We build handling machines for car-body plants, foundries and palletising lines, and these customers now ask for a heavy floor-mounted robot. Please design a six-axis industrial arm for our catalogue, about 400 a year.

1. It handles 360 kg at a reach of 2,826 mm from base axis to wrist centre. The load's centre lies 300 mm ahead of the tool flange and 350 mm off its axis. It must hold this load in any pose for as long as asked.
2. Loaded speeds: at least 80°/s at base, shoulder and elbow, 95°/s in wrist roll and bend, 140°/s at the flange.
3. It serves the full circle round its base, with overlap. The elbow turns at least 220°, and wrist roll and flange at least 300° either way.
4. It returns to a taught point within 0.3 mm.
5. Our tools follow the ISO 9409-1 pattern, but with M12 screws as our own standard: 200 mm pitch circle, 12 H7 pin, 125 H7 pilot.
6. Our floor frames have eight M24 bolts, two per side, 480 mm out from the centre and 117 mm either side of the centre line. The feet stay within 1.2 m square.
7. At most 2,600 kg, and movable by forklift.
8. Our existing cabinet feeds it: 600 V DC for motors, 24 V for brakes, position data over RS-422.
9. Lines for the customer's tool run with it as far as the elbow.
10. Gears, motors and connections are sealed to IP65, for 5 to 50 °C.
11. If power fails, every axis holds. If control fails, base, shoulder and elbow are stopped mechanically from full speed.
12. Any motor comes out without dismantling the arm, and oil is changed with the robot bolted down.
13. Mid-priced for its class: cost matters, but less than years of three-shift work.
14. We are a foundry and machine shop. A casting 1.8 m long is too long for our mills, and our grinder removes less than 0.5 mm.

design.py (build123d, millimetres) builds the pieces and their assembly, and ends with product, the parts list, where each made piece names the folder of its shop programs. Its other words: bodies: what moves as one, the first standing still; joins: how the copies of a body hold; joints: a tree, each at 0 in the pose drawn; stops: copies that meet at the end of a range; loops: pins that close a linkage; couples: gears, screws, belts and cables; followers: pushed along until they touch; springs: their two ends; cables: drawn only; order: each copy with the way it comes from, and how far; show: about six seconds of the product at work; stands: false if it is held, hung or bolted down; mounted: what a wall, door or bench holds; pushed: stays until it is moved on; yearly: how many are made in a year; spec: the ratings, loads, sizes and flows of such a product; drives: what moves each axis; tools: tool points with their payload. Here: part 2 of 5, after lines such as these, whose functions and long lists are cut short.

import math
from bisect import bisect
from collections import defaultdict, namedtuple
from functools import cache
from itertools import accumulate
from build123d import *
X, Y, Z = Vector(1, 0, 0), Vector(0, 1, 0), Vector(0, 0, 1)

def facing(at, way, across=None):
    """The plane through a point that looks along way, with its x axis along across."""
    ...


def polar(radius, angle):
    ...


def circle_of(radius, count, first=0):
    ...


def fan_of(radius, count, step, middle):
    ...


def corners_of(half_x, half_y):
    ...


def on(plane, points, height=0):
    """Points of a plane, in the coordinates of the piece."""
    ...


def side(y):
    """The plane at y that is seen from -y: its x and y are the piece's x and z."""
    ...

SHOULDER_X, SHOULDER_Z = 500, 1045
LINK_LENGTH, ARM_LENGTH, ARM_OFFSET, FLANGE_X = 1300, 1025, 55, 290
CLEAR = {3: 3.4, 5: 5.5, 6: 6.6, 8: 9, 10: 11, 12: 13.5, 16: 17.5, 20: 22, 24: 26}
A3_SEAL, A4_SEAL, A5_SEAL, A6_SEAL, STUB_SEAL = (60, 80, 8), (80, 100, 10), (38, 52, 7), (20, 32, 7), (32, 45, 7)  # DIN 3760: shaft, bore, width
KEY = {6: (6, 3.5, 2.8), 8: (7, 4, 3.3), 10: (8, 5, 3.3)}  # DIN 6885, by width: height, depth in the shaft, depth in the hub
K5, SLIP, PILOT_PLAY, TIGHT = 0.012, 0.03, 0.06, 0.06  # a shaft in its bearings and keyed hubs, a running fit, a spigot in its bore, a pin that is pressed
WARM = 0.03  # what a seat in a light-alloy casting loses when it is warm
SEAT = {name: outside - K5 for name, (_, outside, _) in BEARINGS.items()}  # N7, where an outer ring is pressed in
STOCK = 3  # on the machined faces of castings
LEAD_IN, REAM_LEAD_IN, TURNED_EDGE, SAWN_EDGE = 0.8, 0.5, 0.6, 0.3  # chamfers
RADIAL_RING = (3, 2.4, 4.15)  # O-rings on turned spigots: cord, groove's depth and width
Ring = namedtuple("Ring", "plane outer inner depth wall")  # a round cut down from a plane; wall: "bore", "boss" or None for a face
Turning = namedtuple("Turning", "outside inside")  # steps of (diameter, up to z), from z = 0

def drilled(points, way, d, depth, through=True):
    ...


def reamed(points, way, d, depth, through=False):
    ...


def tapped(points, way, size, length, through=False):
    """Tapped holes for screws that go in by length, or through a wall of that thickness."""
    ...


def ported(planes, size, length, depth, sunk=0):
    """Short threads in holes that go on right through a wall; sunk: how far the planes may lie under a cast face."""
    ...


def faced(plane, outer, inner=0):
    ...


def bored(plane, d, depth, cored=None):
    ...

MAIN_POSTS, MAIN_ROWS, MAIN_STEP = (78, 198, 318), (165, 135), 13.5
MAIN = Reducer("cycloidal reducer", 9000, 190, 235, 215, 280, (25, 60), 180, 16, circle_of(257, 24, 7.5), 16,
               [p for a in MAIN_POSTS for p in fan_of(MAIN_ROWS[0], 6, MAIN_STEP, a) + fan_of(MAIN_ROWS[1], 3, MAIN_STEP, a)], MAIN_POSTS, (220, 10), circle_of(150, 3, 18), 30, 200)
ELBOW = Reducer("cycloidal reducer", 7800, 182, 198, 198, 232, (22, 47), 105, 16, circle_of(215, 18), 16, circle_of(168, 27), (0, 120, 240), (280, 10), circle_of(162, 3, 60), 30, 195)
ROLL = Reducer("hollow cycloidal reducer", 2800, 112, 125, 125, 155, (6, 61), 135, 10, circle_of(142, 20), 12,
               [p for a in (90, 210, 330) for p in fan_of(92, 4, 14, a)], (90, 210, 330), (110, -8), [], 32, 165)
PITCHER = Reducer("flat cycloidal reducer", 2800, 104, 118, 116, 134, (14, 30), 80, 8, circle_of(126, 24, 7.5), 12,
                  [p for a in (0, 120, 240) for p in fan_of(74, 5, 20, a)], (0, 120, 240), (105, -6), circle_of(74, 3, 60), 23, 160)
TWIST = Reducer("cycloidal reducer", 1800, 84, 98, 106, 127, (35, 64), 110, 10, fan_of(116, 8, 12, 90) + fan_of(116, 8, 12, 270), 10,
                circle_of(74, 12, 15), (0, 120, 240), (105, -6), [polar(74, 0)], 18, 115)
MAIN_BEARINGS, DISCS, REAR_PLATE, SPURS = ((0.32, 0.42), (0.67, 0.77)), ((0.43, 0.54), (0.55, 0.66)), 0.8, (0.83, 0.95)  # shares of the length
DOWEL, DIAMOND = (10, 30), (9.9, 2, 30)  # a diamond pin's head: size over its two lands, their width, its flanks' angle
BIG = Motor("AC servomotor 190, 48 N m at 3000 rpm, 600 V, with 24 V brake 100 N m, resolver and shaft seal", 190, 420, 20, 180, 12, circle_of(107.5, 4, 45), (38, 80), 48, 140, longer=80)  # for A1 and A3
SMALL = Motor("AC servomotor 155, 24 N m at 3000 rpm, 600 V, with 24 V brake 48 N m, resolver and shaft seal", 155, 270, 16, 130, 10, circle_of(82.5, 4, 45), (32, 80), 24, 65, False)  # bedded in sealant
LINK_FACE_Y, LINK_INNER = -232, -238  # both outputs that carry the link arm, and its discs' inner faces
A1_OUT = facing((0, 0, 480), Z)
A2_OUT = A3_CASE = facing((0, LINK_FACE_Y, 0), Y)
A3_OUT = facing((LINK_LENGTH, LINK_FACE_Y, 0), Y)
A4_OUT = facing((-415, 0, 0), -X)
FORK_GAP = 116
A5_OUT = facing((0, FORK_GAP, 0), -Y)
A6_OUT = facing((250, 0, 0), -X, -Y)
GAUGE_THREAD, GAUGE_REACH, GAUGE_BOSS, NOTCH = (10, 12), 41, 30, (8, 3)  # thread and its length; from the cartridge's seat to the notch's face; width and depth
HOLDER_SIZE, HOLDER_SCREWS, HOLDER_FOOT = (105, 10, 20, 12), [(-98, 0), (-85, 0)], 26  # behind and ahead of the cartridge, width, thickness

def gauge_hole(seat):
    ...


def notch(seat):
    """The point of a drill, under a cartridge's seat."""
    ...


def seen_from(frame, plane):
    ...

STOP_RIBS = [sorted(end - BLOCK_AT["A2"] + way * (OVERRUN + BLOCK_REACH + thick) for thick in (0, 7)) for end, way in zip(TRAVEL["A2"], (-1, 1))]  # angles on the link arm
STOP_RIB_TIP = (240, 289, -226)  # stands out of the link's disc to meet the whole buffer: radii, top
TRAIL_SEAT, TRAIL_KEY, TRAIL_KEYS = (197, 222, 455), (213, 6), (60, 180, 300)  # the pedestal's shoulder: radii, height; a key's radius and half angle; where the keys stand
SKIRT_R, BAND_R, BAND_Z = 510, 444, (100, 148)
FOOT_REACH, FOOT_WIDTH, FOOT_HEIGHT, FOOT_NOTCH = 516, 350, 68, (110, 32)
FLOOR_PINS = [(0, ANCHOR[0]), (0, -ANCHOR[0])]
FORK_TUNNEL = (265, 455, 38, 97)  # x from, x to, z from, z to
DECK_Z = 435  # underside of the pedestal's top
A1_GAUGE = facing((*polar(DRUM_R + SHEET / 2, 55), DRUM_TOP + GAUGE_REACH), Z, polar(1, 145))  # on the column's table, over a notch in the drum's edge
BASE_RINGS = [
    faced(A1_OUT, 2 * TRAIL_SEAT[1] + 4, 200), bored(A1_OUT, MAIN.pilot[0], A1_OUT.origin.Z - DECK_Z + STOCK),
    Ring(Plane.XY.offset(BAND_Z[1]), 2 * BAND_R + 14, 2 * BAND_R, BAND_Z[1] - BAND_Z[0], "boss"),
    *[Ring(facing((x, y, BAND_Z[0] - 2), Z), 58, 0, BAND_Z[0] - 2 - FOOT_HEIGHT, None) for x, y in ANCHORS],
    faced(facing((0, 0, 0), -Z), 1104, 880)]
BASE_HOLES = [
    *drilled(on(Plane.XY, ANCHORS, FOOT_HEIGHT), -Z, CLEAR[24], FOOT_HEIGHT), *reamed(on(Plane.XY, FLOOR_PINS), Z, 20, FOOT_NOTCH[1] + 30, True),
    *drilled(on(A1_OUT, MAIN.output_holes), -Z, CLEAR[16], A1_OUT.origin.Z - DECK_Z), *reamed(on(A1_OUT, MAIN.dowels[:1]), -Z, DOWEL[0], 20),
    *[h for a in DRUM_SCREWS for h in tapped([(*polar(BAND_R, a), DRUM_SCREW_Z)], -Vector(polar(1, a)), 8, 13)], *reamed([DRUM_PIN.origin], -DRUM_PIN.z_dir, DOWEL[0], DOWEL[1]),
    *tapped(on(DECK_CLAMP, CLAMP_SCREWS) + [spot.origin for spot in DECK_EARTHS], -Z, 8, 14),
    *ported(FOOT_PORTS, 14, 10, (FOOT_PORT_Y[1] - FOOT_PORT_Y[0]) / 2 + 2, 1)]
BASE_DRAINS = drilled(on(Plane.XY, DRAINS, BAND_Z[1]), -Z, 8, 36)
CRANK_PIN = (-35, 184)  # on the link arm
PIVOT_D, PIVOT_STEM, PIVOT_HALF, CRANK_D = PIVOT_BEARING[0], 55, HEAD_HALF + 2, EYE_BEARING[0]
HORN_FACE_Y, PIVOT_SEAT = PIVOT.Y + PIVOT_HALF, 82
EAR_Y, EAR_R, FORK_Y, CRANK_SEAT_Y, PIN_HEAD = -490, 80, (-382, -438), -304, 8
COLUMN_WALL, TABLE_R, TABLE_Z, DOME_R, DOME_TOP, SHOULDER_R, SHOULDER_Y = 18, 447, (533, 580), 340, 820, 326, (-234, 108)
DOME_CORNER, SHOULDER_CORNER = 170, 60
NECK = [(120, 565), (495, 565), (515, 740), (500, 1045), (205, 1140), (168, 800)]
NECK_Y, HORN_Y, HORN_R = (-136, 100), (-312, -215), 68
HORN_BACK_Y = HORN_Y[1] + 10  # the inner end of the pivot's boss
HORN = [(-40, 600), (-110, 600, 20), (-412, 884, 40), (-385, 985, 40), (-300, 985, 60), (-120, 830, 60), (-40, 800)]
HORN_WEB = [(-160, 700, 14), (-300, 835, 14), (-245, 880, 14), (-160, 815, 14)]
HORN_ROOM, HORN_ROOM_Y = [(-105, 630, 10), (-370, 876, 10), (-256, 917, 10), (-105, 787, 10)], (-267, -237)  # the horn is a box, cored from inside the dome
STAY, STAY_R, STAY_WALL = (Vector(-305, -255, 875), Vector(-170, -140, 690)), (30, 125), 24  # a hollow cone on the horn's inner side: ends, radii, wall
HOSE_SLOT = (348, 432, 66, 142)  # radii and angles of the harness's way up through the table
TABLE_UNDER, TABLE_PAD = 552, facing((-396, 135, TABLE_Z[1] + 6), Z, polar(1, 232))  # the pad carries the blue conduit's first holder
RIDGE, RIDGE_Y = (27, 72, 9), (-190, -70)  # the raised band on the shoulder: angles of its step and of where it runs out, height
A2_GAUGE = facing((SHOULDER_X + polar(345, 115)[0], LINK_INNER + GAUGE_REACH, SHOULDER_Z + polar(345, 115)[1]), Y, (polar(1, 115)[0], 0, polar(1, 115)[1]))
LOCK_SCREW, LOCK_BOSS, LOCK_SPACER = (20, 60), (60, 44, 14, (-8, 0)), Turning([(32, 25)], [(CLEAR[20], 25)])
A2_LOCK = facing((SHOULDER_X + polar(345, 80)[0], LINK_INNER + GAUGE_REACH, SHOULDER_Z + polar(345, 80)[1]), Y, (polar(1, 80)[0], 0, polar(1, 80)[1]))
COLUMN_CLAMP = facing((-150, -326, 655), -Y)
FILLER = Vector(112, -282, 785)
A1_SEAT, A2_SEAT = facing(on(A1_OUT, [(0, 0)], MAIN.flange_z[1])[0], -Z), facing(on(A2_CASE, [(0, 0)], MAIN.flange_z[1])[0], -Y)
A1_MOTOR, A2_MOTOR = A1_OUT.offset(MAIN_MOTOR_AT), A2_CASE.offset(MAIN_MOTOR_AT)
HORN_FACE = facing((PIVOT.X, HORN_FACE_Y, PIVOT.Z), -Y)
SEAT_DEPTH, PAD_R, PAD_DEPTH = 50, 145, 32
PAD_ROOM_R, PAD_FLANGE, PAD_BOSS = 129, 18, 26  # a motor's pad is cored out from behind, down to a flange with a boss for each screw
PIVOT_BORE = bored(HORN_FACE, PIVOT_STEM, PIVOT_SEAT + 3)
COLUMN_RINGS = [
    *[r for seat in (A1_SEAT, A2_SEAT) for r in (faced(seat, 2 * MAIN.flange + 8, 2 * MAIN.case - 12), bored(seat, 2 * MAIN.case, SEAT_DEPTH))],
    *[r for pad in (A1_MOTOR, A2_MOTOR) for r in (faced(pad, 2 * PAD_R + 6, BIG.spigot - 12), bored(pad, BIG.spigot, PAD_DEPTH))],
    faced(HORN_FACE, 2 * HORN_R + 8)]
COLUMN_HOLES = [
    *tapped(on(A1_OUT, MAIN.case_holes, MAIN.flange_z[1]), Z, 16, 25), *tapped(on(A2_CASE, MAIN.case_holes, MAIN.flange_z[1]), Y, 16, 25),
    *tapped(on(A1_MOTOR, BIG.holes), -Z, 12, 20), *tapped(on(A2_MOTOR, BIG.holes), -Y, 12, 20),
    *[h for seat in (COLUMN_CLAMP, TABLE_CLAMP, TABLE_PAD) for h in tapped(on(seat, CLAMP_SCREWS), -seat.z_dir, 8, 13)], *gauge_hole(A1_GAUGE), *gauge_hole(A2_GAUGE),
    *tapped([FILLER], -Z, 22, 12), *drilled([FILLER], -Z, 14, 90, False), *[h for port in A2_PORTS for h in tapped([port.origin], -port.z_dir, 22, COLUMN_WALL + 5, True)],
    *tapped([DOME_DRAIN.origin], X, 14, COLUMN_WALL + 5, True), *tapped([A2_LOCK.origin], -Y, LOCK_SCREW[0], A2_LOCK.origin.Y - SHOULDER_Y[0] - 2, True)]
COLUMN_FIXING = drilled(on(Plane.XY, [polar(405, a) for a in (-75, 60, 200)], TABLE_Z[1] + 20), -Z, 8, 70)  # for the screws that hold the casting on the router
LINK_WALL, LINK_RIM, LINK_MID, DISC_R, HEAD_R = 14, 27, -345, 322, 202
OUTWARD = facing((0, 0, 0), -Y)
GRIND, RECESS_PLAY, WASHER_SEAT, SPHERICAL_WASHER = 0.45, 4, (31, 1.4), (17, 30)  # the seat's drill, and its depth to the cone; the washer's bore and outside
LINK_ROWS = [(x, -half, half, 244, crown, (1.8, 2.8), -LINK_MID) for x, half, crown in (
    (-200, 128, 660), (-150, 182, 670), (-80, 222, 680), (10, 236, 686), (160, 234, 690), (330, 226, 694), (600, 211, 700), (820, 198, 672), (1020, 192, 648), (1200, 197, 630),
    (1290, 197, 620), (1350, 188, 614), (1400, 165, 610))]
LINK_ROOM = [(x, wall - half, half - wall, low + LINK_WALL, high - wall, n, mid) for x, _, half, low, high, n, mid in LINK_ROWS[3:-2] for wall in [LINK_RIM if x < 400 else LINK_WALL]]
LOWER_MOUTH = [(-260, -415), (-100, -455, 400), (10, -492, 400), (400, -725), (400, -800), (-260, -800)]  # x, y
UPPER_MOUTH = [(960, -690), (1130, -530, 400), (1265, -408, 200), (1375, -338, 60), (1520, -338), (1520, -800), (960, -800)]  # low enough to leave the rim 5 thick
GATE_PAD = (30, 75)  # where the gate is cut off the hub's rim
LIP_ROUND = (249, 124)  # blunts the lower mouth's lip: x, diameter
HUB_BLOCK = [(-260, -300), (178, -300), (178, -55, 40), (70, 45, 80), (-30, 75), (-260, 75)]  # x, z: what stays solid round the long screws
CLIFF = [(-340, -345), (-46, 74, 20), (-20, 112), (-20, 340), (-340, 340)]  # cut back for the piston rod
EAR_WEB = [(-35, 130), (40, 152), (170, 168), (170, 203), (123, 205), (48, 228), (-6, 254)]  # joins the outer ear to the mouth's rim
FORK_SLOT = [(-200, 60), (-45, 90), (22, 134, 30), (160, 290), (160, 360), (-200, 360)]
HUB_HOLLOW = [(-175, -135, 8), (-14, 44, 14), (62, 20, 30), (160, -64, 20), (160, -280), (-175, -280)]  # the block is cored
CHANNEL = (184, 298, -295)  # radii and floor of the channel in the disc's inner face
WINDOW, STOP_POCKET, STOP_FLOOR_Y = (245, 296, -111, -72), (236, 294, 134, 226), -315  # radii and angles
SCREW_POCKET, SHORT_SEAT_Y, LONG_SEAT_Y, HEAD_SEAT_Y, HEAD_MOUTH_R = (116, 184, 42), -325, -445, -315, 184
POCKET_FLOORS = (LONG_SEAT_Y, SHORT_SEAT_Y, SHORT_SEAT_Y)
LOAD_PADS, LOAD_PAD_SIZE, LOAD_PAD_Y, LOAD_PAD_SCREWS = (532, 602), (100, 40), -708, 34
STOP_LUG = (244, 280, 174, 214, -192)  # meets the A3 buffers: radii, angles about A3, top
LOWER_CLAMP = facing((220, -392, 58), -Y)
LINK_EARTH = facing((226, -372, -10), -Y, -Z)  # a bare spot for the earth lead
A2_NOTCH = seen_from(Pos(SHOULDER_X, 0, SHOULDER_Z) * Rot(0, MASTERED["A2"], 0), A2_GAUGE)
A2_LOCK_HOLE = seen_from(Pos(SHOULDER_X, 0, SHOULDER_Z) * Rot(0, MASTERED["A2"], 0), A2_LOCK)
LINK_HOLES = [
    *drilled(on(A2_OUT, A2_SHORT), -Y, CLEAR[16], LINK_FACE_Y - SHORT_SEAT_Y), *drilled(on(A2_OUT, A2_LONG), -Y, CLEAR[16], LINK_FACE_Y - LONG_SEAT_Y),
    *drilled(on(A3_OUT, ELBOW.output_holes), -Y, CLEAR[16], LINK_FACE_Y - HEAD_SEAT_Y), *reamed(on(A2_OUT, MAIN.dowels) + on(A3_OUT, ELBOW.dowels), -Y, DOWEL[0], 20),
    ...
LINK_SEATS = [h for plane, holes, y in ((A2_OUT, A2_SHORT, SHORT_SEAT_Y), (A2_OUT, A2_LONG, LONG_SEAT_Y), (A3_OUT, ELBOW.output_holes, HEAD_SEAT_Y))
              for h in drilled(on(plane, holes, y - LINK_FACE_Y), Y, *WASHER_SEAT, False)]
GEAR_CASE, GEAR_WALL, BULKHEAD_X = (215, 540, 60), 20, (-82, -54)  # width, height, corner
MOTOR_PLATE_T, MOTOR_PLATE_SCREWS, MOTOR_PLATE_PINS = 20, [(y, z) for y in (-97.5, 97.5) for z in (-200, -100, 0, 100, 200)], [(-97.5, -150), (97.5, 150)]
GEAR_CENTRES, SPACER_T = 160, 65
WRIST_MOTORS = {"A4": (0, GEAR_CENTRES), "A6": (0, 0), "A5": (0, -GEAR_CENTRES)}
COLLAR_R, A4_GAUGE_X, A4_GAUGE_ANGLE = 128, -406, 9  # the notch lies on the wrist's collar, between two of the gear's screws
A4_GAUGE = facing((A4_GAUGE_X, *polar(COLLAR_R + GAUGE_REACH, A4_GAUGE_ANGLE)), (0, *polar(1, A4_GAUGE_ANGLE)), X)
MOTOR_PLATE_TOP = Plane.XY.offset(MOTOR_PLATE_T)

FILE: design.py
MOTOR_PLATE_RINGS = [bored(MOTOR_PLATE_TOP, SMALL.spigot, MOTOR_PLATE_T, 0)]
SLIDING = [WRIST_MOTORS[axis] for axis in ("A4", "A5")]
MOTOR_PLATE_HOLES = [*drilled(on(MOTOR_PLATE_TOP, MOTOR_PLATE_SCREWS), -Z, CLEAR[8], MOTOR_PLATE_T), *reamed(on(MOTOR_PLATE_TOP, MOTOR_PLATE_PINS), -Z, DOWEL[0] + 0.03, MOTOR_PLATE_T, True),
                     *tapped(on(MOTOR_PLATE_TOP, SMALL.holes), -Z, 10, MOTOR_PLATE_T, True)]
SPACER_TOP, SPACER_SPIGOT, SPACER_RECESS = Plane.XY.offset(SPACER_T), 4, 6
SPACER_RINGS = [bored(SPACER_TOP, SMALL.spigot, SPACER_RECESS, 0), bored(SPACER_TOP.offset(-SPACER_RECESS), 110, SPACER_T + SPACER_SPIGOT - SPACER_RECESS + 0.5, 0),
                Ring(facing((0, 0, -SPACER_SPIGOT), -Z), 1.5 * SMALL.square, SMALL.spigot - PILOT_PLAY, SPACER_SPIGOT, "boss")]
SPACER_HOLES = drilled(on(SPACER_TOP, SMALL.holes), -Z, CLEAR[10], SPACER_T)

# ---------------------------------------------------------------- Wrist drives
# The belts run dry. The reducers and mitre gears run in oil, in three rooms (adapter, wrist body, swing housing), each with lip seals, O-rings, a filler and a drain.
BELT_PITCH, BELT_BACK, BELT_LAND, BELT_TOOTH = 8, 1.55, 0.69, [(0.96, 3.17), (1.77, 2.61), (2.37, 1.56), (2.9, 0)]  # HTD 8M; half a tooth: along, deep
BELT_GROOVE = (2.55, 0.9, 20)  # in a pulley: radius, depth of its centre, flare
REAR_TEETH, REAR_BELT, REAR_FACE, REAR_FLANGE = 40, 20, 22, 108  # the belts behind the elbow: their pulleys' teeth, their width, the pulleys' width and flange
REAR_PITCH_R = REAR_TEETH * BELT_PITCH / (2 * math.pi)
REAR_D = 2 * (REAR_PITCH_R - BELT_LAND - 0.02)
A5_BELT_X, A4_BELT_X = -153, -125  # where the pulleys' teeth begin
Sheave = namedtuple("Sheave", "shape teeth_from bore key set_screw_z set_screw_d")  # the two pulleys of a belt have their flanges on opposite sides
MOTOR_PULLEY = Sheave(Turning([(56, 14), (REAR_FLANGE, 16), (REAR_D, 16 + REAR_FACE)], [(SMALL.shaft[0], 16 + REAR_FACE)]), 16, SMALL.shaft[0], 10, 7, 56)
A5_PULLEY = Sheave(Turning([(REAR_D, REAR_FACE), (REAR_FLANGE, 24), (56, 28), (50 + K5, 40)], [(38, 40)]), 0, 38, 10, 11, 62)
A4_PULLEY = Sheave(Turning([(REAR_D, REAR_FACE), (REAR_FLANGE, 24), (84, 44), (70, 46)], [(SEAT["61910"], 12), (60, 46)]), 0, 60, 10, 34, 84)
CROSS_X, BELT_Y, BELT_WIDTH, PULLEY_TEETH = -272, 175, 30, 32
PULLEY_Y, PULLEY_R, SET_SCREW = (150, 156, 158, 192, 194), 44, (6, 8)  # hub, flange, teeth, flange, end
PULLEY_PITCH_R = PULLEY_TEETH * BELT_PITCH / (2 * math.pi)
IDLER_D, IDLER_HUB, IDLER_THROW, IDLER_Y, IDLER_SEAT_Y = 80, 40, 6, (158.5, 190.5), 180
IDLER_AT = (CROSS_X / 2, 26.4)  # takes up the 24 by which the belt is longer than its pulleys need; the eccentric gives 5 more or less
BACKLASH = 0.15
BEVEL_MODULE, BEVEL_BACK = 3, 74
Bevel = namedtuple("Bevel", "teeth face hub bore key set_screw_z phase")  # hub and bore: steps of (diameter, up to z) from the apex
A5_PINION = Bevel(32, 16, [(62, 81), (56, 83), (50 + K5, 95)], [(40, 52), (SEAT["6904"], 61), (A6_SEAL[1], 70), (38, 95)], 10, 76, 0)  # sealant fills its keyway
A5_BEVEL = Bevel(32, 16, [(50, 72), (32, BEVEL_BACK)], [(25, BEVEL_BACK)], 8, 64, 0.5)
A6_PINION = Bevel(22, 13, [(36, 50), (25, 52)], [(20, 52)], 6, 44, 0)
A6_BEVEL = Bevel(22, 13, [(44, 72), (32, BEVEL_BACK)], [(25, BEVEL_BACK)], 8, 60, 0.5)
Shaft = namedtuple("Shaft", "d bore start end key keys reliefs", defaults=[()])  # along the arm; keys: (middle, length); reliefs between the seats: (diameter, from, to)
CROSS_AT = ARM_LENGTH + CROSS_X
A5_SEAL_X = ARM_LENGTH + A4_OUT.origin.X - DISCS[1][0] * ROLL.length  # the mouth of the A4 gear's hollow input, whose seal runs on the A5 tube
A4_TUBE = Shaft(60, 44.4, A4_BELT_X + 14, 474, 10, ((-92, 22), (458, 22)), [(59.4, -60, 443)])
A5_TUBE = Shaft(38, 22.2, A5_BELT_X, CROSS_AT - 70, 10, ((-133, 32), (CROSS_AT - 83, 22)), [(37.2, -112, 522), (37.2, 544, CROSS_AT - 96)])
A6_SHAFT = Shaft(20, 0, -180, CROSS_AT - 25, 6, ((-167, 20), (CROSS_AT - 39, 20)), [(19.7, -154, CROSS_AT - 74)])
COUPLING = (50, -228, -155)  # diameter, from, to
STUB_START, STUB_KEYS = 38, ((56, 25), (173, 25))  # from the bevel's apex
STUB_SHAFT, STUB_COLLAR = Shaft(25, 0, STUB_START, 192, 8, STUB_KEYS), (89, 135)
STUB_SEAL_AT = STUB_COLLAR[1] - STUB_SEAL[2] - 1
STUB = Turning([(d, z - STUB_START) for d, z in ((STUB_SHAFT.d + K5, STUB_COLLAR[0]), (STUB_SEAL[0] - 0.6, STUB_SEAL_AT - 5), (STUB_SEAL[0], STUB_COLLAR[1]), (STUB_SHAFT.d + K5, STUB_SHAFT.end))], [])
POCKET_Y, CARTRIDGE_D, CARTRIDGE_FLAT, CARTRIDGE_SCREWS = 142, 104, 112, corners_of(22, 62)
CARTRIDGE_BORE = [(SEAT["6205"], 15), (42, STUB_SEAL_AT - BEVEL_BACK), (STUB_SEAL[1], 61), (SEAT["6205"], 76)]
CARTRIDGE = Turning([(CARTRIDGE_D - PILOT_PLAY, POCKET_Y - BEVEL_BACK), (150, 76)], CARTRIDGE_BORE)
CARTRIDGE_GROOVE, JOURNAL_RING_GROOVE = [(d - 2 * RADIAL_RING[1], z, z + RADIAL_RING[2]) for d, z in ((CARTRIDGE_D, 54), (76, 15))]
CARTRIDGE_HOLES = drilled(on(Plane.XY, CARTRIDGE_SCREWS, 76), -Z, CLEAR[8], 8)
JOURNAL_Y, JOURNAL_SCREWS, JOURNAL_GROOVE = 100, circle_of(60, 8), (96.5, 68, 71.15)  # groove for a circlip DIN 471 100 x 3
JOURNAL = Turning([(76 - PILOT_PLAY, JOURNAL_Y - BEVEL_BACK), (136, 38), (105, 48), (100 + K5, 76)], CARTRIDGE_BORE)
JOURNAL_HOLES = drilled(on(Plane.XY, JOURNAL_SCREWS, JOURNAL_Y - BEVEL_BACK), Z, CLEAR[8], 12)
HOLDER_X = -423
BEARING_HOLDER = Turning([(ROLL.pilot[0] - PILOT_PLAY, 14), (CARTRIDGE_D - 0.4, 68)], [(64, 56), (SEAT["61910"], 68)])
CENTRING_O_RING = (100, 2.5, 1.9)  # on the ring's end, in the corner of the carrier's recess: bore, cord, depth of its step
CENTRING_RING = Turning([(CENTRING_O_RING[0] - 1.6, CENTRING_O_RING[2]), (PITCHER.pilot[0] - PILOT_PLAY, 7), (PITCHER.pilot[0] + TIGHT + WARM, 40)], [(42, 17), (STUB_SEAL[1], 25), (SEAT["6205"], 40)])
# The last mitre pinion of A6 has a shaft of its own, on two bearings in a holder, and drives the reducer's sun by a key. Lengths run from the gears' apex.
PINION_COLLAR, PINION_WALL, PINION_PILOT, PINION_FLANGE, PINION_SCREWS = (66, 120), 130, 76, (110, 12), circle_of(47, 4, 45)
PINION_SHAFT = Shaft(20, 0, 25, 162, 6, ((39, 20), (150, 20)))
PINION_AT, SUN_SOCKET = A6_PINION.hub[-1][1], (138, 163)
PINION_SHAPE = Turning([(d, z - PINION_SHAFT.start) for d, z in ((PINION_SHAFT.d + K5, PINION_COLLAR[0]), (25, PINION_COLLAR[1]), (PINION_SHAFT.d + K5, PINION_SHAFT.end))], [])
PINION_HOLDER = Turning(*[[(d, z - PINION_AT) for d, z in steps] for steps in (
    ((60, PINION_WALL - 10), (PINION_PILOT - PILOT_PLAY, PINION_WALL), (PINION_FLANGE[0], PINION_WALL + PINION_FLANGE[1])),
    ((SEAT["6204"], PINION_COLLAR[0]), (41, PINION_COLLAR[1]), (SEAT["6204"], PINION_WALL + PINION_FLANGE[1])))])
PINION_HOLDER_TOP = Plane.XY.offset(PINION_HOLDER.outside[-1][1])
PINION_HOLDER_HOLES = drilled(on(PINION_HOLDER_TOP, PINION_SCREWS), -Z, CLEAR[6], PINION_FLANGE[1])
PINION_HOLDER_RINGS = [Ring(facing(p, Z), 11, CLEAR[6], 6.5, None) for p in on(PINION_HOLDER_TOP, PINION_SCREWS)]

# ---------------------------------------------------------------- Wrist; the origin lies at the wrist centre
FLARE, CHEEK_R, CHEEK_Y, POCKET_R, POCKET_X, THROAT_X = ((COLLAR_R, -380), (215, -325)), 120, 170, 92, -334, -205
COVER_Y, COVER_SEAT_Y, COVER_WALL, COVER_PANEL = 213, 182, 8, (-95, 172, 108, 206)  # panel: middle, length, height, floor
COVER_SCREWS = [(x, z) for x in (-261, -176, -91, -6) for z in (-103, 103)] + fan_of(103, 3, 48, 0)
A5_STOPS = [facing(190 * Vector(-0.5, 0, way * 0.866) - 146 * Vector(0.866, 0, way * 0.5), (0.866, 0, way * 0.5), Y) for way in (1, -1)]
STRAP_SIZE, STRAP_SCREWS = (84, 20, 12.7), [(-31, 0), (31, 0)]
SWING_HALF, SWING_FRONT_X = 112, 186
WRIST_STRAP, SWING_STRAP = facing((-381, -143, 0), -Y, Z), facing((175, -SWING_HALF, 0), -Y, Z)
STRAP_RELIEFS, STRAP_RELIEF, STRAP_RELIEF_Y = [(-128, way * 123) for way in (1, -1)], (70, 32, 12), -131  # in the cheek's inner edges, so that A5 meets its buffers first
SWING_ROWS = [(x, -half, half, -low, high, n, 0) for x, half, low, high, n in (
    (-150, 140, 144, 157, 4), (15, 140, 142, 158, 4), (62, 138, 134, 156, 3.4), (114, 132, 125, 141, 2.5), (150, 128, 125, 129, 2.08), (SWING_FRONT_X + STOCK, 127, 127, 127, 2))]
WRIST_REAR, COLLAR_T, RELIEF_Y = facing(A4_OUT.origin, -X), 38, 100  # the collar's floor, and half the gear room's width
IDLER_PADS, IDLER_PAD_D = [facing((IDLER_AT[0] - IDLER_THROW, way * POCKET_Y, IDLER_AT[1]), way * Y) for way in (1, -1)], 56
COLLAR_RING = (208, 3, 4, 2.3)  # O-ring on the A4 gear's output, outside its screws: bore, cord, groove's width and depth
WRIST_PORTS = [facing((-300, y, CHEEK_R + 2), Z) for y in (-45, 45)]  # filler and vent; with A4 turned half round they drain
SWING_PORTS = [facing((0, 0, 156), Z), facing((-148, 0, 0), -X)]
SWING_BOSS, SWING_ROOM_X = (PITCHER.flange + 7, 66), 137  # round the A5 gear's flange: radius, from y; floor of the A6 gear's room
SWING_POCKET, SWING_POCKET_Y = [(10, -100), (108, -96, 18), (108, 106, 20), (10, 112)], (-60, 58)  # cores out the corners between the two gears
A5_GAUGE = facing((0, SWING_HALF + GAUGE_REACH, 144), Y, Z)  # on a lug of the far cheek, over a boss of the swing housing
TOOL_RIM = 118
A6_GAUGE = facing((265, TOOL_RIM + GAUGE_REACH, 0), Y)
HOLDERS = {"A4": HOLDER_SIZE[3], "A6": A6_GAUGE.origin.Y - SWING_HALF}  # heights
WRIST_RINGS = [
    *[faced(pad, IDLER_PAD_D + 4) for pad in IDLER_PADS],
    faced(WRIST_REAR, 2 * COLLAR_R + 10, 90), bored(WRIST_REAR, ROLL.pilot[0], 6, CARTRIDGE_D - 2 * STOCK), bored(WRIST_REAR.offset(-6), CARTRIDGE_D, COLLAR_T - 5),
    *[r for way in (1, -1) for r in (faced(facing((0, way * POCKET_Y, 0), way * Y), 2 * POCKET_R - 4, 90), bored(facing((CROSS_X, way * POCKET_Y, 0), way * Y), CARTRIDGE_D, POCKET_Y - RELIEF_Y + 1))],
    bored(facing((0, POCKET_Y, 0), Y), PITCHER.pilot[0], POCKET_Y - FORK_GAP + STOCK), bored(facing((0, -POCKET_Y, 0), -Y), SEAT["61920"] - WARM, POCKET_Y - FORK_GAP)]
CARTRIDGE_PAD, A5_PAD_R = (CARTRIDGE_FLAT + 4, 156), 87  # the A5 gear's output face is a land just inside this pad
WRIST_HOLES = [
    *tapped(on(A4_OUT, ROLL.output_holes), X, 12, 22), *drilled(on(A5_OUT, PITCHER.output_holes, FORK_GAP - POCKET_Y), -Y, CLEAR[12], POCKET_Y - FORK_GAP),
    *[h for way in (1, -1) for h in tapped(on(side(way * CHEEK_Y), COVER_SCREWS), -way * Y, 8, 18) + tapped(on(facing((CROSS_X, way * POCKET_Y, 0), Y), CARTRIDGE_SCREWS), -way * Y, 8, 17)],
    *[h for faces, size in ((A5_STOPS, 8), (IDLER_PADS, 10)) for face in faces for h in tapped([face.origin], -face.z_dir, size, 12)], *tapped(on(WRIST_STRAP, STRAP_SCREWS), Y, 6, 12),
    *reamed(on(A5_OUT, PITCHER.dowels, FORK_GAP - POCKET_Y), -Y, DOWEL[0], POCKET_Y - FORK_GAP, True), *ported(WRIST_PORTS, 14, 10, 30, STOCK), *gauge_hole(A5_GAUGE), *notch(A4_GAUGE)]
COVER_HOLES = drilled(on(side(CHEEK_Y), COVER_SCREWS), Y, CLEAR[8], COVER_SEAT_Y - CHEEK_Y)
COVER_RINGS = [Ring(facing(p, Y), 16, 0, COVER_Y - 8 - COVER_SEAT_Y, None) for p in on(side(COVER_Y - 8), COVER_SCREWS)]
SWING_FRONT, SWING_WALL = facing((SWING_FRONT_X, 0, 0), X), facing((PINION_WALL, 0, 0), X)
SWING_RINGS = [
    faced(SWING_FRONT, 266, 2 * TWIST.case - 12), bored(SWING_FRONT, 2 * TWIST.case, SWING_FRONT_X - SWING_ROOM_X - 2),
    Ring(SWING_WALL.offset(SWING_ROOM_X - PINION_WALL), PINION_FLANGE[0] + 2, PINION_PILOT - 12, SWING_ROOM_X - PINION_WALL, None), bored(SWING_WALL, PINION_PILOT, 22),
    bored(facing((0, SWING_HALF, 0), Y), 2 * PITCHER.flange + 2, SWING_HALF - FORK_GAP + PITCHER.flange_z[1], 2 * PITCHER.case - 2 * STOCK - 4),
    bored(facing((0, FORK_GAP - PITCHER.flange_z[1], 0), Y), 2 * PITCHER.case, PITCHER.length - PITCHER.flange_z[1] + 2, 2 * PITCHER.case - 2 * STOCK - 4),
    bored(side(-SWING_HALF), 137, SWING_HALF - JOURNAL_Y, 70), bored(side(-JOURNAL_Y), 76, 28)]
SWING_HOLES = [*tapped(on(A6_OUT, TWIST.case_holes, TWIST.flange_z[1]), -X, 10, 21), *tapped(on(A5_OUT, PITCHER.case_holes, PITCHER.flange_z[1]), -Y, 8, 14),
               *tapped(on(side(-JOURNAL_Y), JOURNAL_SCREWS), Y, 8, 13), *tapped(on(SWING_STRAP, STRAP_SCREWS), Y, 6, 8),
               *drilled(on(SWING_WALL, [(0, -68), (0, 68)], SWING_ROOM_X - PINION_WALL), -X, 20, SWING_ROOM_X - SWING_POCKET[1][0]),  # these two let the oil through the wall
               *tapped(on(A6_GAUGE, HOLDER_SCREWS, -HOLDERS["A6"]), -Y, 6, 8), *notch(A5_GAUGE)]
SWING_JIG_HOLES = [*ported(SWING_PORTS, 14, 10, 46, STOCK), *tapped(on(SWING_WALL, PINION_SCREWS), -X, 6, 11)]
STRAP_HOLES = drilled(on(Plane.XY, STRAP_SCREWS, STRAP_SIZE[2]), -Z, CLEAR[6], STRAP_SIZE[2])
STRAP_RINGS = [Ring(facing((*p, STRAP_SIZE[2]), Z), 11, CLEAR[6], 4.7, None) for p in STRAP_SCREWS]

FLANGE_T, FLANGE_CIRCLE, FLANGE_SINK = FLANGE_X - A6_OUT.origin.X + 5, circle_of(100, 12, 90), 14
FLANGE = Turning([(TWIST.pilot[0] - PILOT_PLAY, 5), (2 * TOOL_RIM, FLANGE_T - 7), (264, FLANGE_T)], [(50, FLANGE_T - 12), (125, FLANGE_T)])
FLANGE_SEAT, FLANGE_TOP = facing((FLANGE_X - FLANGE_T, 0, 0), X, -Y), Plane.XY.offset(FLANGE_T)
FLANGE_NOTCH = notch(seen_from(FLANGE_SEAT.location, A6_GAUGE))
FLANGE_HOLES = [*reamed(on(FLANGE_TOP, FLANGE_CIRCLE[:1]), -Z, 12, 16), *tapped(on(FLANGE_TOP, FLANGE_CIRCLE[1:]), -Z, 12, 18),
                *drilled(on(FLANGE_TOP, TWIST.output_holes), -Z, CLEAR[10], FLANGE_T - 5), *reamed(on(Plane.XY, TWIST.dowels, 5), Z, DOWEL[0], 20)]
FLANGE_RINGS = [Ring(facing(p, Z), 17.5, CLEAR[10], FLANGE_SINK, None) for p in on(FLANGE_TOP, TWIST.output_holes)]

BLUE_HOSE, BLACK_HOSE, CLAMP_RINGS, HOLDER_RING = 80, 54, (50, 128), 82  # corrugated conduits; their heights in a twin clamp, and in the holder
WEAR_RING, WEAR_RING_SIZE = facing((1288, -386, -260), (-0.3, 0.4, -0.85), (0.4, 0.3, 0)), (72, 30)  # on the black conduit, where it leaves the link arm: diameter, length
CLAMP_FOOT = (92, 40, 7)


# ---------------------------------------------------------------- Ways of building
def outline(points):
    """A sketch through corners (x, y); a third number rounds that corner, or bevels it if negative."""
    with BuildSketch() as sketch:
        turn = sum(a[0] * b[1] - b[0] * a[1] for a, b in zip(points, [*points[1:], points[0]]))
        Polygon(*[p[:2] for p in (points if turn > 0 else points[::-1])], align=None)
        for p in points:
            if len(p) > 2:
                (fillet if p[2] > 0 else chamfer)(sketch.vertices().sort_by_distance((*p[:2], 0))[0], abs(p[2]))
    return sketch.sketch


def sector(inner, outer, first, last, corner=0):
    with BuildSketch() as sketch:
        with BuildLine():
            ThreePointArc(polar(outer, first), polar(outer, (first + last) / 2), polar(outer, last))
            Line(polar(outer, last), polar(inner, last))
            ThreePointArc(polar(inner, last), polar(inner, (first + last) / 2), polar(inner, first))
            Line(polar(inner, first), polar(outer, first))
        make_face()
        if corner:
            fillet(sketch.vertices(), corner)
    return sketch.sketch


def oblong(width, height, corner, at=(0, 0)):
    return outline([(at[0] + x, at[1] + y, corner) if corner else (at[0] + x, at[1] + y) for x, y in corners_of(width / 2, height / 2)])


def turned(profile, plane=Plane.XY, mode=Mode.ADD):
    """Revolves a profile of (radius, height) about the plane's z axis."""
    revolve((plane.location * Rot(90, 0, 0)) * outline(profile), Axis(plane.origin, plane.z_dir), mode=mode)


def post(plane, d, start, end, mode=Mode.ADD):
    add(Solid.make_cylinder(d / 2, abs(end - start), plane.offset(min(start, end))), mode=mode)


def slab(sketch, plane, start, end, mode=Mode.ADD):
    extrude(plane.offset(start).location * sketch, end - start, dir=plane.z_dir, mode=mode)


def across(sketch, y0, y1, mode=Mode.ADD):
    """Extrudes a sketch of (x, z) from y0 to y1."""
    slab(sketch, side(0), -y0, -y1, mode)


def drill(holes):
    tools = []
    for h in holes:
        r = (h.ream or h.d) / 2
        mouth = [(h.tap / 2, -0.5), (h.tap / 2, h.tap_depth + 0.5 * h.through)] if h.tap else [(r + REAM_LEAD_IN + 0.5, -0.5), (r, REAM_LEAD_IN)] if h.ream else [(r, -0.5)]
        rest = [] if h.tap and h.through else [(r, h.tap_depth)] * bool(h.tap) + [(r, h.depth + 0.5 * h.through)]
        rim = [(0, -0.5), *mouth, *rest, (0, h.depth + (0.5 if h.through else 0.6 * r))]
        tools.append(facing(h.at, h.way).location * Solid.revolve(Face(Wire.make_polygon([(x, 0, z) for x, z in rim])), 360, Axis.Z))
    add(tools, mode=Mode.SUBTRACT)


def machine(rings):
    for ring in rings:
        outer, inner, top = ring.outer / 2, ring.inner / 2, 0.5
        if ring.wall == "bore":
            profile = [(0, -ring.depth), (outer, -ring.depth), (outer, -LEAD_IN), (outer + LEAD_IN, 0), (0, 0)]
        elif ring.wall == "boss":
            profile = [(inner, -ring.depth), (outer, -ring.depth), (outer, top), (inner - LEAD_IN - top, top), (inner, -LEAD_IN)]
        else:
            profile = [(0, -ring.depth), (outer, -ring.depth), (outer, top), (0, top)]
        turned(profile, ring.plane, Mode.SUBTRACT)


def stepped(steps, way, start=0, edge=TURNED_EDGE):
    """The contour (radius, z) of an outside (way 1) or a bore (way -1), with its outer corners chamfered."""
    points = []
    for k, (d, end) in enumerate(steps):
        r, begin = d / 2, steps[k - 1][1] if k else start
        first, last = (j in (-1, len(steps)) or way * (d - steps[j][0]) > 4 * edge for j in (k - 1, k + 1))
        ramp = edge if k and 0 < way * (d - steps[k - 1][0]) < 1 else 0
        points += [(r - way * edge, begin), (r, begin + edge)] if first else [(r, begin + ramp)]
        points += [(r, end - edge), (r - way * edge, end)] if last else [(r, end)]
    return points


def lathe(shape, edge=TURNED_EDGE):
    length = shape.outside[-1][1]
    turned(stepped(shape.outside, 1, 0, edge) + (stepped(shape.inside, -1, 0, edge)[::-1] if shape.inside else [(0, length), (0, 0)]))


def hub_keyway(bore, width, start, end):
    slab(oblong(bore / 2 + KEY[width][2], width + 0.04, 0, ((bore / 2 + KEY[width][2]) / 2, 0)), Plane.XY, start, end, Mode.SUBTRACT)


def key_outline(width, length):
    with BuildSketch() as sketch:
        SlotOverall(length, width)
    return sketch.sketch


def key_plane(d, width, z):
    """The floor of a keyway in a shaft along z."""
    return facing((d / 2 - KEY[width][1], 0, z), X, Z)

def folds(line, radius, thickness):
    """The straights and bends (inner radius, angle) of a strip along a line of corners."""
    legs = [Vector(b) - Vector(a) for a, b in zip(line, line[1:])]
    turns = [math.degrees(math.atan2(u.cross(v).Z, u.dot(v))) for u, v in zip(legs, legs[1:])]
    used = [0, *[(radius + thickness / 2) * math.tan(math.radians(abs(t)) / 2) for t in turns], 0]
    moves = [m for k, leg in enumerate(legs) for m in (leg.length - used[k] - used[k + 1], (radius, turns[k]) if k < len(turns) else None)]
    return line[0], math.degrees(math.atan2(legs[0].Y, legs[0].X)), moves[:-1]


def strip(start, heading, moves, thickness):
    """The section of a bent sheet, from its middle line."""
    here, edges = Vector(start), []
    left = lambda angle, by: Vector(polar(by, angle + 90))
    edges.append(Edge.make_line(here + left(heading, thickness / 2), here - left(heading, thickness / 2)))
    for move in moves:
        if isinstance(move, tuple):
            radius = math.copysign(move[0] + thickness / 2, move[1])
            centre = here + left(heading, radius)
            edges += [Edge.make_three_point_arc(*[centre - left(heading + move[1] * f, radius + off) for f in (0, 0.5, 1)]) for off in (-thickness / 2, thickness / 2)]
            heading += move[1]
            here = centre - left(heading, radius)
        else:
            there = here + Vector(polar(move, heading))
            edges += [Edge.make_line(here + left(heading, off), there + left(heading, off)) for off in (-thickness / 2, thickness / 2)]
            here = there
    edges.append(Edge.make_line(here + left(heading, thickness / 2), here - left(heading, thickness / 2)))
    return Face(Wire.combine(edges)[0])


def section(x, y0, y1, z0, z1, n, mid, slope):
    """The outline across X at x: y0 to y1 wide at height mid, z0 to z1 high. n: 2 is an ellipse, 6 nearly square; (above, below). Both halves lean in by the draft."""
    y, half, edges = (y0 + y1) / 2, (y1 - y0) / 2, []
    for high, power in zip((z1 - mid, z0 - mid), n):
        lean = min(slope * abs(high), 0.6 * half)
        turns = [k * math.pi / 400 for k in range(401)]
        rise = [abs(math.sin(t)) ** (2 / power) if 0 < k < 400 else 0 for k, t in enumerate(turns)]
        fine = [(y + (half - lean * r) * math.copysign(abs(math.cos(t)) ** (2 / power), math.cos(t)), mid + high * r) for t, r in zip(turns, rise)]
        run = [0, *accumulate(math.dist(a, b) for a, b in zip(fine, fine[1:]))]
        spots = [(bisect(run, s := run[-1] * k / 12) - 1, s) for k in range(1, 12)]
        inner = [[a + (b - a) * (s - run[i]) / (run[i + 1] - run[i]) for a, b in zip(fine[i], fine[i + 1])] for i, s in spots]
        ways = [Vector(0, -lean, way * high).normalized() * (run[-1] / 12) for way in (1, -1)]
        edges.append(Edge.make_spline([Vector(x, *p) for p in (fine[0], *inner, fine[-1])], ways, parameters=list(range(13)), scale=False))
    return Wire(edges)


def even(rows):
    """Rows at even steps, on curves that pass through the given ones and never overshoot them."""
    flat = [(*r[:5], *(r[5] if isinstance(r[5], tuple) else (r[5], r[5])), r[6]) for r in rows]
    steps = [math.hypot(b[0] - a[0], max(abs(v - u) for u, v in zip(a[1:5], b[1:5]))) for a, b in zip(flat, flat[1:])]
    rates = [[(v - u) / h for u, v in zip(a, b)] for a, b, h in zip(flat, flat[1:], steps)]
    slopes = [rates[0], *([2 * p * q / (p + q) if p * q > 0 else 0 for p, q in zip(a, b)] for a, b in zip(rates, rates[1:])), rates[-1]]
    out, count = [], min(max(round(sum(steps) / 40), 20), 36)
    for i in range(count):
        s, k = i * sum(steps) / (count - 1), 0
        while k < len(steps) - 1 and s > steps[k]:
            s, k = s - steps[k], k + 1
        t, h = s / steps[k], steps[k]
        r = [(1 + 2 * t) * (1 - t) ** 2 * a + t * (1 - t) ** 2 * h * p + t * t * (3 - 2 * t) * b + t * t * (t - 1) * h * q for a, b, p, q in zip(flat[k], flat[k + 1], slopes[k], slopes[k + 1])]
        out.append((*r[:5], (r[5], r[6]), r[7]))
    return out


def flowing(rows, wall=0, at=Plane.XY, barrel=0, draft=1.5):
    """A smooth solid along X through rows (x, y0, y1, z0, z1, n, mid); with wall, the room inside it. barrel: the radius of a round first end, about Y."""
    rows = [(x, y0 + wall, y1 - wall, z0 + wall, z1 - wall, n, mid) for x, y0, y1, z0, z1, n, mid in rows]
    if barrel:
        x, y0, y1, z0, z1, n, mid = rows[0]
        rows[:1] = [(x + barrel * (1 - math.sqrt(1 - f * f)), y0, y1, z0 * f, z1 * f, n, mid) for f in (0.12, 0.2, 0.3, 0.4, 0.5, 0.6, 0.7, 0.8, 0.87, 0.93, 0.97, 0.99, 1)]
    return Solid.make_loft([at * section(*r, math.tan(math.radians(draft))) for r in even(rows)])


def drafted(sketch, y0, y1, edge):
    """A body from a sketch of (x, z), drawn both ways from the parting at y = 0, with round edges."""
    with BuildPart() as part:
        extrude(side(0).location * sketch, -y0, dir=-Y, taper=1.2)
        add(Solid.extrude_taper((side(0).location * sketch).face(), -Y * y1, 1.2).mirror(Plane.XZ))
        ends = part.faces().filter_by(Axis.Y).sort_by(Axis.Y)
        if edge:
            fillet([*ends[0].edges(), *ends[-1].edges()], edge)
    return part.part


# ---------------------------------------------------------------- Castings: first as cast, then machined
@cache
def base_casting():
    top, (boss, shoulder, seat) = A1_OUT.origin.Z + STOCK, TRAIL_SEAT
    with BuildPart() as base:
        turned([(MAIN.pilot[0] / 2 - STOCK, top), (boss - 1, top), (boss, seat), (shoulder, seat), (shoulder + 4, 400, 80), (305, BAND_Z[1], 40), (BAND_R + 2.5, BAND_Z[1]), (BAND_R + 4, BAND_Z[0]), (SKIRT_R, 30, 10), (SKIRT_R + 1, -STOCK),
                (462, -STOCK), (460, 28, 12), (402, 114, 14), (288, 114, 40), (199, 395, 80), (184, DECK_Z, 5), (MAIN.pilot[0] / 2 - STOCK, DECK_Z)])  # skirt and pedestal
        for angle in TRAIL_KEYS:  # keys of the trailing stop
            flanks = [polar(r, angle + way * TRAIL_KEY[1]) for r, way in ((boss - 9, -1), (TRAIL_KEY[0], -1), (TRAIL_KEY[0], 1), (boss - 9, 1))]
            extrude(Pos(0, 0, seat) * outline(flanks), top - seat, taper=1.5)
        for turn in (0, 90, 180, 270):
            with BuildPart(mode=Mode.PRIVATE) as foot:
                extrude(Pos(0, 0, -STOCK) * oblong(76, FOOT_WIDTH, 14, (FOOT_REACH - 37, 0)), FOOT_HEIGHT + STOCK + 2, taper=1.5)
                if turn % 180:  # the side feet are notched round their pin holes
                    slab(outline([(-FOOT_NOTCH[0] / 2, FOOT_NOTCH[1], 8), (FOOT_NOTCH[0] / 2, FOOT_NOTCH[1], 8), (FOOT_NOTCH[0] / 2 + 4, 90), (-FOOT_NOTCH[0] / 2 - 4, 90)]), facing((0, 0, 0), X), 400, 540, Mode.SUBTRACT)
            add(Rot(0, 0, turn) * foot.part)
        for x, y in FLOOR_PINS:
            turned([(0, FOOT_NOTCH[1]), (21, FOOT_NOTCH[1], 3), (23, BAND_Z[0]), (0, BAND_Z[0])], facing((x, y, 0), Z), Mode.SUBTRACT)
        x0, x1, z0, z1 = FORK_TUNNEL
        for way in (1, -1):
            for y0, y1 in ((FOOT_WIDTH / 2 + 5, SKIRT_R), (-SKIRT_R, -FOOT_WIDTH / 2 - 5)):
                across(oblong(x1 - x0, z1 - z0, 12, (way * (x0 + x1) / 2, (z0 + z1) / 2)), y0, y1, Mode.SUBTRACT)
    return base.part


def make_base():
    with BuildPart() as base:
        add(base_casting())
        machine(BASE_RINGS)
        drill(BASE_HOLES + BASE_DRAINS)
    return base.part


SHOULDER = facing((SHOULDER_X, 0, SHOULDER_Z), Y)


def column_rooms(wall):
    """The hollows of dome, shoulder and neck, behind a wall of that thickness. The shoulder's wall keeps the oil of A2 from that of A1."""
    with BuildSketch() as neck:
        add(outline([(200, 582 + wall, 20), (493 - wall, 582 + wall, 20), (508 - wall, 800), (400, 1045), (203 + wall, 1045), (174 + wall, 790)]))
        with Locations((SHOULDER_X, SHOULDER_Z)):
            Circle(SHOULDER_R - 3 - 2 * (COLUMN_WALL - wall), mode=Mode.SUBTRACT)
    with BuildPart() as rooms:
        for plane, seat, r, top, corner, facets in ((Plane.XY, A1_SEAT.origin.Z, DOME_R, DOME_TOP, DOME_CORNER, 6), (SHOULDER, A2_SEAT.origin.Y, SHOULDER_R - 3, SHOULDER_Y[1], SHOULDER_CORNER, 3)):
            floor, bend = seat + SEAT_DEPTH - COLUMN_WALL + wall, fan_of(corner - wall, facets + 1, 90 / facets, 45)
            turned([(0, floor), (r - wall, floor, -8), *[(r - corner + u, top - corner + v) for u, v in bend], (0, top - wall)], plane)
        across(neck.sketch, NECK_Y[0] + wall, NECK_Y[1] - wall)
    return rooms.part


def pad_bosses():
    """Two crossed bars through a motor's four screws, whose middle the pad's bore takes away."""
    with BuildSketch() as sketch:
        for x, y in BIG.holes[:2]:
            SlotOverall(2 * PAD_ROOM_R + 12, PAD_BOSS, math.degrees(math.atan2(y, x)))
    return sketch.sketch


def ridge_outline():
    """Rises out of the shoulder's round toward its step."""
    (step, end, high), r = RIDGE, SHOULDER_R - 2
    with BuildSketch() as sketch:
        with BuildLine():
            ThreePointArc(polar(r + high, step), polar(r + 0.6 * high, (step + end) / 2), polar(r - 3, end))
            Polyline(polar(r - 3, end), polar(r - 40, (step + end) / 2), polar(r - 4, step - 3), polar(r + high, step))
        make_face()
    return sketch.sketch


@cache
def column_casting():
    seat_z, seat_y = A1_SEAT.origin.Z - STOCK, A2_SEAT.origin.Y - STOCK
    with BuildPart() as column:
        turned([(0, seat_z), (MAIN.flange + 2, seat_z), (MAIN.flange + 14, TABLE_UNDER), (TABLE_R - 24, TABLE_UNDER, -4), (TABLE_R - 20, TABLE_Z[0]), (TABLE_R, TABLE_Z[0], -2), (TABLE_R, 556), (TABLE_R - 7, 560),
                (TABLE_R - 9, TABLE_Z[1], 6), (DOME_R, TABLE_Z[1] + 4, 20), (DOME_R, DOME_TOP, DOME_CORNER), (0, DOME_TOP)])  # table and dome over the A1 gear
        turned([(0, seat_y), (MAIN.flange + 10, seat_y, -3), (MAIN.flange + 16, SHOULDER_Y[0], -2), (SHOULDER_R - 5, SHOULDER_Y[0], 5), (SHOULDER_R - 1.2, -115, 15000), (SHOULDER_R + 1, 0), (SHOULDER_R - 2, SHOULDER_Y[1], SHOULDER_CORNER), (0, SHOULDER_Y[1])], SHOULDER)
        add(drafted(outline([(*p, 30) for p in NECK]), *NECK_Y, 22))
        turned([(0, 560), (270, 560, -6), (270, 598, 14), (0, 602)], facing((272, 0, 0), Z))  # nose of the table
        with BuildPart(mode=Mode.PRIVATE) as rib:
            slab(outline([(-120, 575), (-330, 575), (-330, 592), (-222, 690), (-222, 760), (-120, 760)]), facing((0, 0, 0), X), -14, 14)
        add(Pos(352, -150, 0) * Rot(0, 0, -22) * Pos(0, 150, 0) * rib.part)
        with BuildPart(mode=Mode.PRIVATE) as horn:  # carries the counterbalance's pivot
            across(outline(HORN), *HORN_Y)
            fillet(horn.edges().filter_by(Plane.XZ), 10)
            across(outline(HORN_WEB), HORN_Y[0], HORN_Y[0] + 22, Mode.SUBTRACT)
        add(horn.part)
        way = STAY[1] - STAY[0]
        for wall, mode in ((0, Mode.ADD), (STAY_WALL, Mode.SUBTRACT)):  # the stay spreads the horn's root over the dome
            turned([(0, wall), (STAY_R[0] - wall / 2, wall), (STAY_R[1] - wall, way.length), (0, way.length)], facing(STAY[0], way, way.cross(Z)), mode)
        across(outline(HORN_ROOM), *HORN_ROOM_Y, Mode.SUBTRACT)
        turned([(0, STOCK), (HORN_R - 2, STOCK), (HORN_R + 2, HORN_FACE_Y - HORN_BACK_Y, 8), (0, HORN_FACE_Y - HORN_BACK_Y)], HORN_FACE)
        post(HORN_FACE, PIVOT_STEM - 2 * STOCK, HORN_FACE_Y - HORN_BACK_Y - 10, 10, Mode.SUBTRACT)
        slab(oblong(100, 50, 12), COLUMN_CLAMP, -90, 0)
        turned([(0, 0), (24, 0, 3), (30, -110), (0, -110)], facing(FILLER, Z))  # oil filler of the A1 gear, which drains through its own case
        across(Pos(SHOULDER_X, SHOULDER_Z) * ridge_outline(), *RIDGE_Y)
        slab(oblong(104, 52, 12), TABLE_PAD, -24, 0)
        slab(oblong(GAUGE_BOSS, GAUGE_BOSS + 10, 12, (0, 5)), A1_GAUGE, TABLE_Z[0] - A1_GAUGE.origin.Z, 0)
        slab(oblong(GAUGE_BOSS + 20, GAUGE_BOSS, 12, (-10, 0)), A2_GAUGE, SHOULDER_Y[0] + 2 - A2_GAUGE.origin.Y, 0)
        slab(oblong(*LOCK_BOSS), A2_LOCK, SHOULDER_Y[0] + 2 - A2_LOCK.origin.Y, 0)
        add(column_rooms(COLUMN_WALL), mode=Mode.SUBTRACT)
        for pad in (A1_MOTOR, A2_MOTOR):
            turned([(0, STOCK), (PAD_R - 2, STOCK), (PAD_R, -12), (0, -12)], pad)
            turned([(0, -PAD_FLANGE), (PAD_ROOM_R, -PAD_FLANGE, 3), (PAD_ROOM_R + 1, -PAD_DEPTH), (0, -PAD_DEPTH)], pad, Mode.SUBTRACT)
            slab(pad_bosses(), pad, -PAD_DEPTH, 0)
            post(pad, BIG.spigot - 2 * STOCK, -60, 10, Mode.SUBTRACT)
        for seat in (A1_SEAT, A2_SEAT):
            post(seat, 2 * (MAIN.case - STOCK), -SEAT_DEPTH - 5, 10, Mode.SUBTRACT)
        slab(sector(*HOSE_SLOT, 30), Plane.XY, TABLE_Z[0] - 5, TABLE_Z[1] + 30, Mode.SUBTRACT)
    return column.part


def make_column():
    with BuildPart() as column:
        add(column_casting())
        machine([*COLUMN_RINGS, PIVOT_BORE])
        drill(COLUMN_HOLES + COLUMN_FIXING)
    return column.part


HEAD = facing((LINK_LENGTH, 0, 0), Y)
HUB = facing((0, 0, 0), Y)


@cache
def link_casting():
    face = LINK_FACE_Y + GRIND
    with BuildPart() as room:  # the hoses run through it
        add(flowing(LINK_ROOM, at=OUTWARD))
        across(outline(HUB_BLOCK), -800, -200, Mode.SUBTRACT)
        post(HUB, 2 * DISC_R - 6, LINK_MID - 0.5, -200, Mode.SUBTRACT)
        post(HEAD, 2 * HEAD_R - 6, HEAD_SEAT_Y - 8, -200, Mode.SUBTRACT)
    with BuildPart() as hollow:  # of the hub, round the screws' bosses
        add(flowing(LINK_ROWS[:6], LINK_WALL + 2, OUTWARD))
        across(outline(HUB_HOLLOW), -800, CHANNEL[2] + 5, Mode.INTERSECT)
        slab(Pos(6, 18) * outline(LOWER_MOUTH), Plane.XY, -300, 300, Mode.SUBTRACT)
        for post_at, floor in zip(MAIN_POSTS, POCKET_FLOORS):
            across(sector(SCREW_POCKET[0] - 16, SCREW_POCKET[1] + 40, -post_at - SCREW_POCKET[2] - 6, -post_at + SCREW_POCKET[2] + 6, 20), -700, floor + 22, Mode.SUBTRACT)
            across(sector(MAIN_ROWS[1] - 14, MAIN_ROWS[0] + 14, -post_at - SCREW_POCKET[2], -post_at + SCREW_POCKET[2], 20), -700, 0, Mode.SUBTRACT)
    with BuildPart() as link:
        add(flowing(LINK_ROWS, 0, OUTWARD))
        slab(outline(LOWER_MOUTH), Plane.XY, -300, 300, Mode.SUBTRACT)
        slab(outline(UPPER_MOUTH), Plane.XY, -300, 300, Mode.SUBTRACT)
        post(facing((LIP_ROUND[0], 0, 0), Y), LIP_ROUND[1], -800, -600, Mode.SUBTRACT)
        across(outline(CLIFF), -800, -200, Mode.SUBTRACT)
        turned([(0, LINK_MID - 1), (DISC_R, LINK_MID - 1, 12), (DISC_R - 2, LINK_INNER, 4), (MAIN.carrier + 6, LINK_INNER), (MAIN.carrier, face), (0, face)], HUB)
        turned([(0, -337), (HEAD_R, -337, 8), (HEAD_R - 2, LINK_INNER, 4), (ELBOW.carrier + 6, LINK_INNER), (ELBOW.carrier, face), (0, face)], HEAD)
        add([room.part, hollow.part], mode=Mode.SUBTRACT)
        pin = facing((CRANK_PIN[0], 0, CRANK_PIN[1]), Y)
        turned([(0, EAR_Y), (EAR_R, EAR_Y, 12), (EAR_R, LINK_MID + 5), (0, LINK_MID + 5)], pin)  # fork for the rod's eye
        across(outline(EAR_WEB), EAR_Y + 1, FORK_Y[1] + 2)
        across(outline(FORK_SLOT), *FORK_Y[::-1], Mode.SUBTRACT)
        post(pin, 78, EAR_Y - 40, EAR_Y + PIN_HEAD, Mode.SUBTRACT)
        post(pin, CRANK_D - 2 * STOCK, EAR_Y, CHANNEL[2] + 10, Mode.SUBTRACT)
        across(sector(100, 200, 90, 114, 6), CHANNEL[2] - 2, LINK_FACE_Y - 28, Mode.SUBTRACT)  # lightens the ring under the fork
        turned([(0, HEAD_SEAT_Y - 6), (148, HEAD_SEAT_Y - 6), (152, HEAD_SEAT_Y), (HEAD_MOUTH_R, HEAD_SEAT_Y, 2), (HEAD_MOUTH_R + 3, -700), (0, -700)], HEAD, Mode.SUBTRACT)
        slab(oblong(92, 44, 12), LOWER_CLAMP, LOWER_CLAMP.origin.Y - LINK_MID - 5, 0)
        post(LINK_EARTH, 28, LINK_EARTH.origin.Y - LINK_MID - 5, 0)
        for post_at, floor in zip(MAIN_POSTS, POCKET_FLOORS):  # three groups of screws, between the gear's crankshafts
            across(sector(*SCREW_POCKET[:2], -post_at - SCREW_POCKET[2], -post_at + SCREW_POCKET[2], 20), -700, floor, Mode.SUBTRACT)
        turned([(CHANNEL[0] - 2, face + 1), (CHANNEL[0], CHANNEL[2], 8), (CHANNEL[1] - 1, CHANNEL[2], 8), (CHANNEL[1] + 1, face + 1)], HUB, Mode.SUBTRACT)
        for angles in STOP_RIBS:
            across(sector(CHANNEL[0] - 4, CHANNEL[1] + 4, *angles), CHANNEL[2] - 1, LINK_INNER - 2)
            across(sector(*STOP_RIB_TIP[:2], *angles), LINK_INNER - 3, STOP_RIB_TIP[2])
        slab(oblong(GAUGE_BOSS + 20, GAUGE_BOSS, 12, (-10, 0)), A2_NOTCH, -GAUGE_REACH - 26, -GAUGE_REACH)
        slab(oblong(*LOCK_BOSS), A2_LOCK_HOLE, -GAUGE_REACH - 40, -GAUGE_REACH)
        across(sector(*WINDOW, 8), LINK_MID - 5, CHANNEL[2] + 10, Mode.SUBTRACT)
        across(sector(*STOP_POCKET, 8), LINK_MID - 5, STOP_FLOOR_Y, Mode.SUBTRACT)
        for plane, gear, floor in ((HUB, MAIN, -308), (HEAD, ELBOW, -295)):  # recesses for the spigots, cored deep to save weight
            r = gear.pilot[0] / 2 + RECESS_PLAY
            turned([(0, face + 1), (r + 2, face + 1), (r, face - 2), (r, face - 22), (r + 7, face - 30), (r + 7, floor, 14), (0, floor)], plane, Mode.SUBTRACT)
        across(Pos(LINK_LENGTH, 0) * sector(*STOP_LUG[:4], 4), -256, STOP_LUG[4])
        for x in LOAD_PADS:  # for supplementary loads
            extrude(facing((x, LOAD_PAD_Y + 36, 0), -Y, Z).location * key_outline(LOAD_PAD_SIZE[1] + 5, LOAD_PAD_SIZE[0] + 5), 36, dir=-Y, taper=4)
    return link.part


def make_link_arm():
    with BuildPart() as link:
        add(link_casting())
        extrude(facing((-DISC_R, LINK_MID, 0), Y).location * oblong(24, GATE_PAD[0], 0), GATE_PAD[1], dir=Y, taper=3)
        across(oblong(60, 60, 0, (-DISC_R - 30, 0)), LINK_MID - 1, LINK_FACE_Y, Mode.SUBTRACT)
        for plane, gear in ((A2_OUT, MAIN), (A3_OUT, ELBOW)):
            post(plane, 2 * gear.carrier + 10, 0, STOCK + 1, Mode.SUBTRACT)
        drill(LINK_SEATS)
        drill(LINK_HOLES)
    return link.part


def gear_case_outline(grow=0):
    return oblong(GEAR_CASE[0] + 2 * grow, GEAR_CASE[1] + 2 * grow, GEAR_CASE[2] + grow)
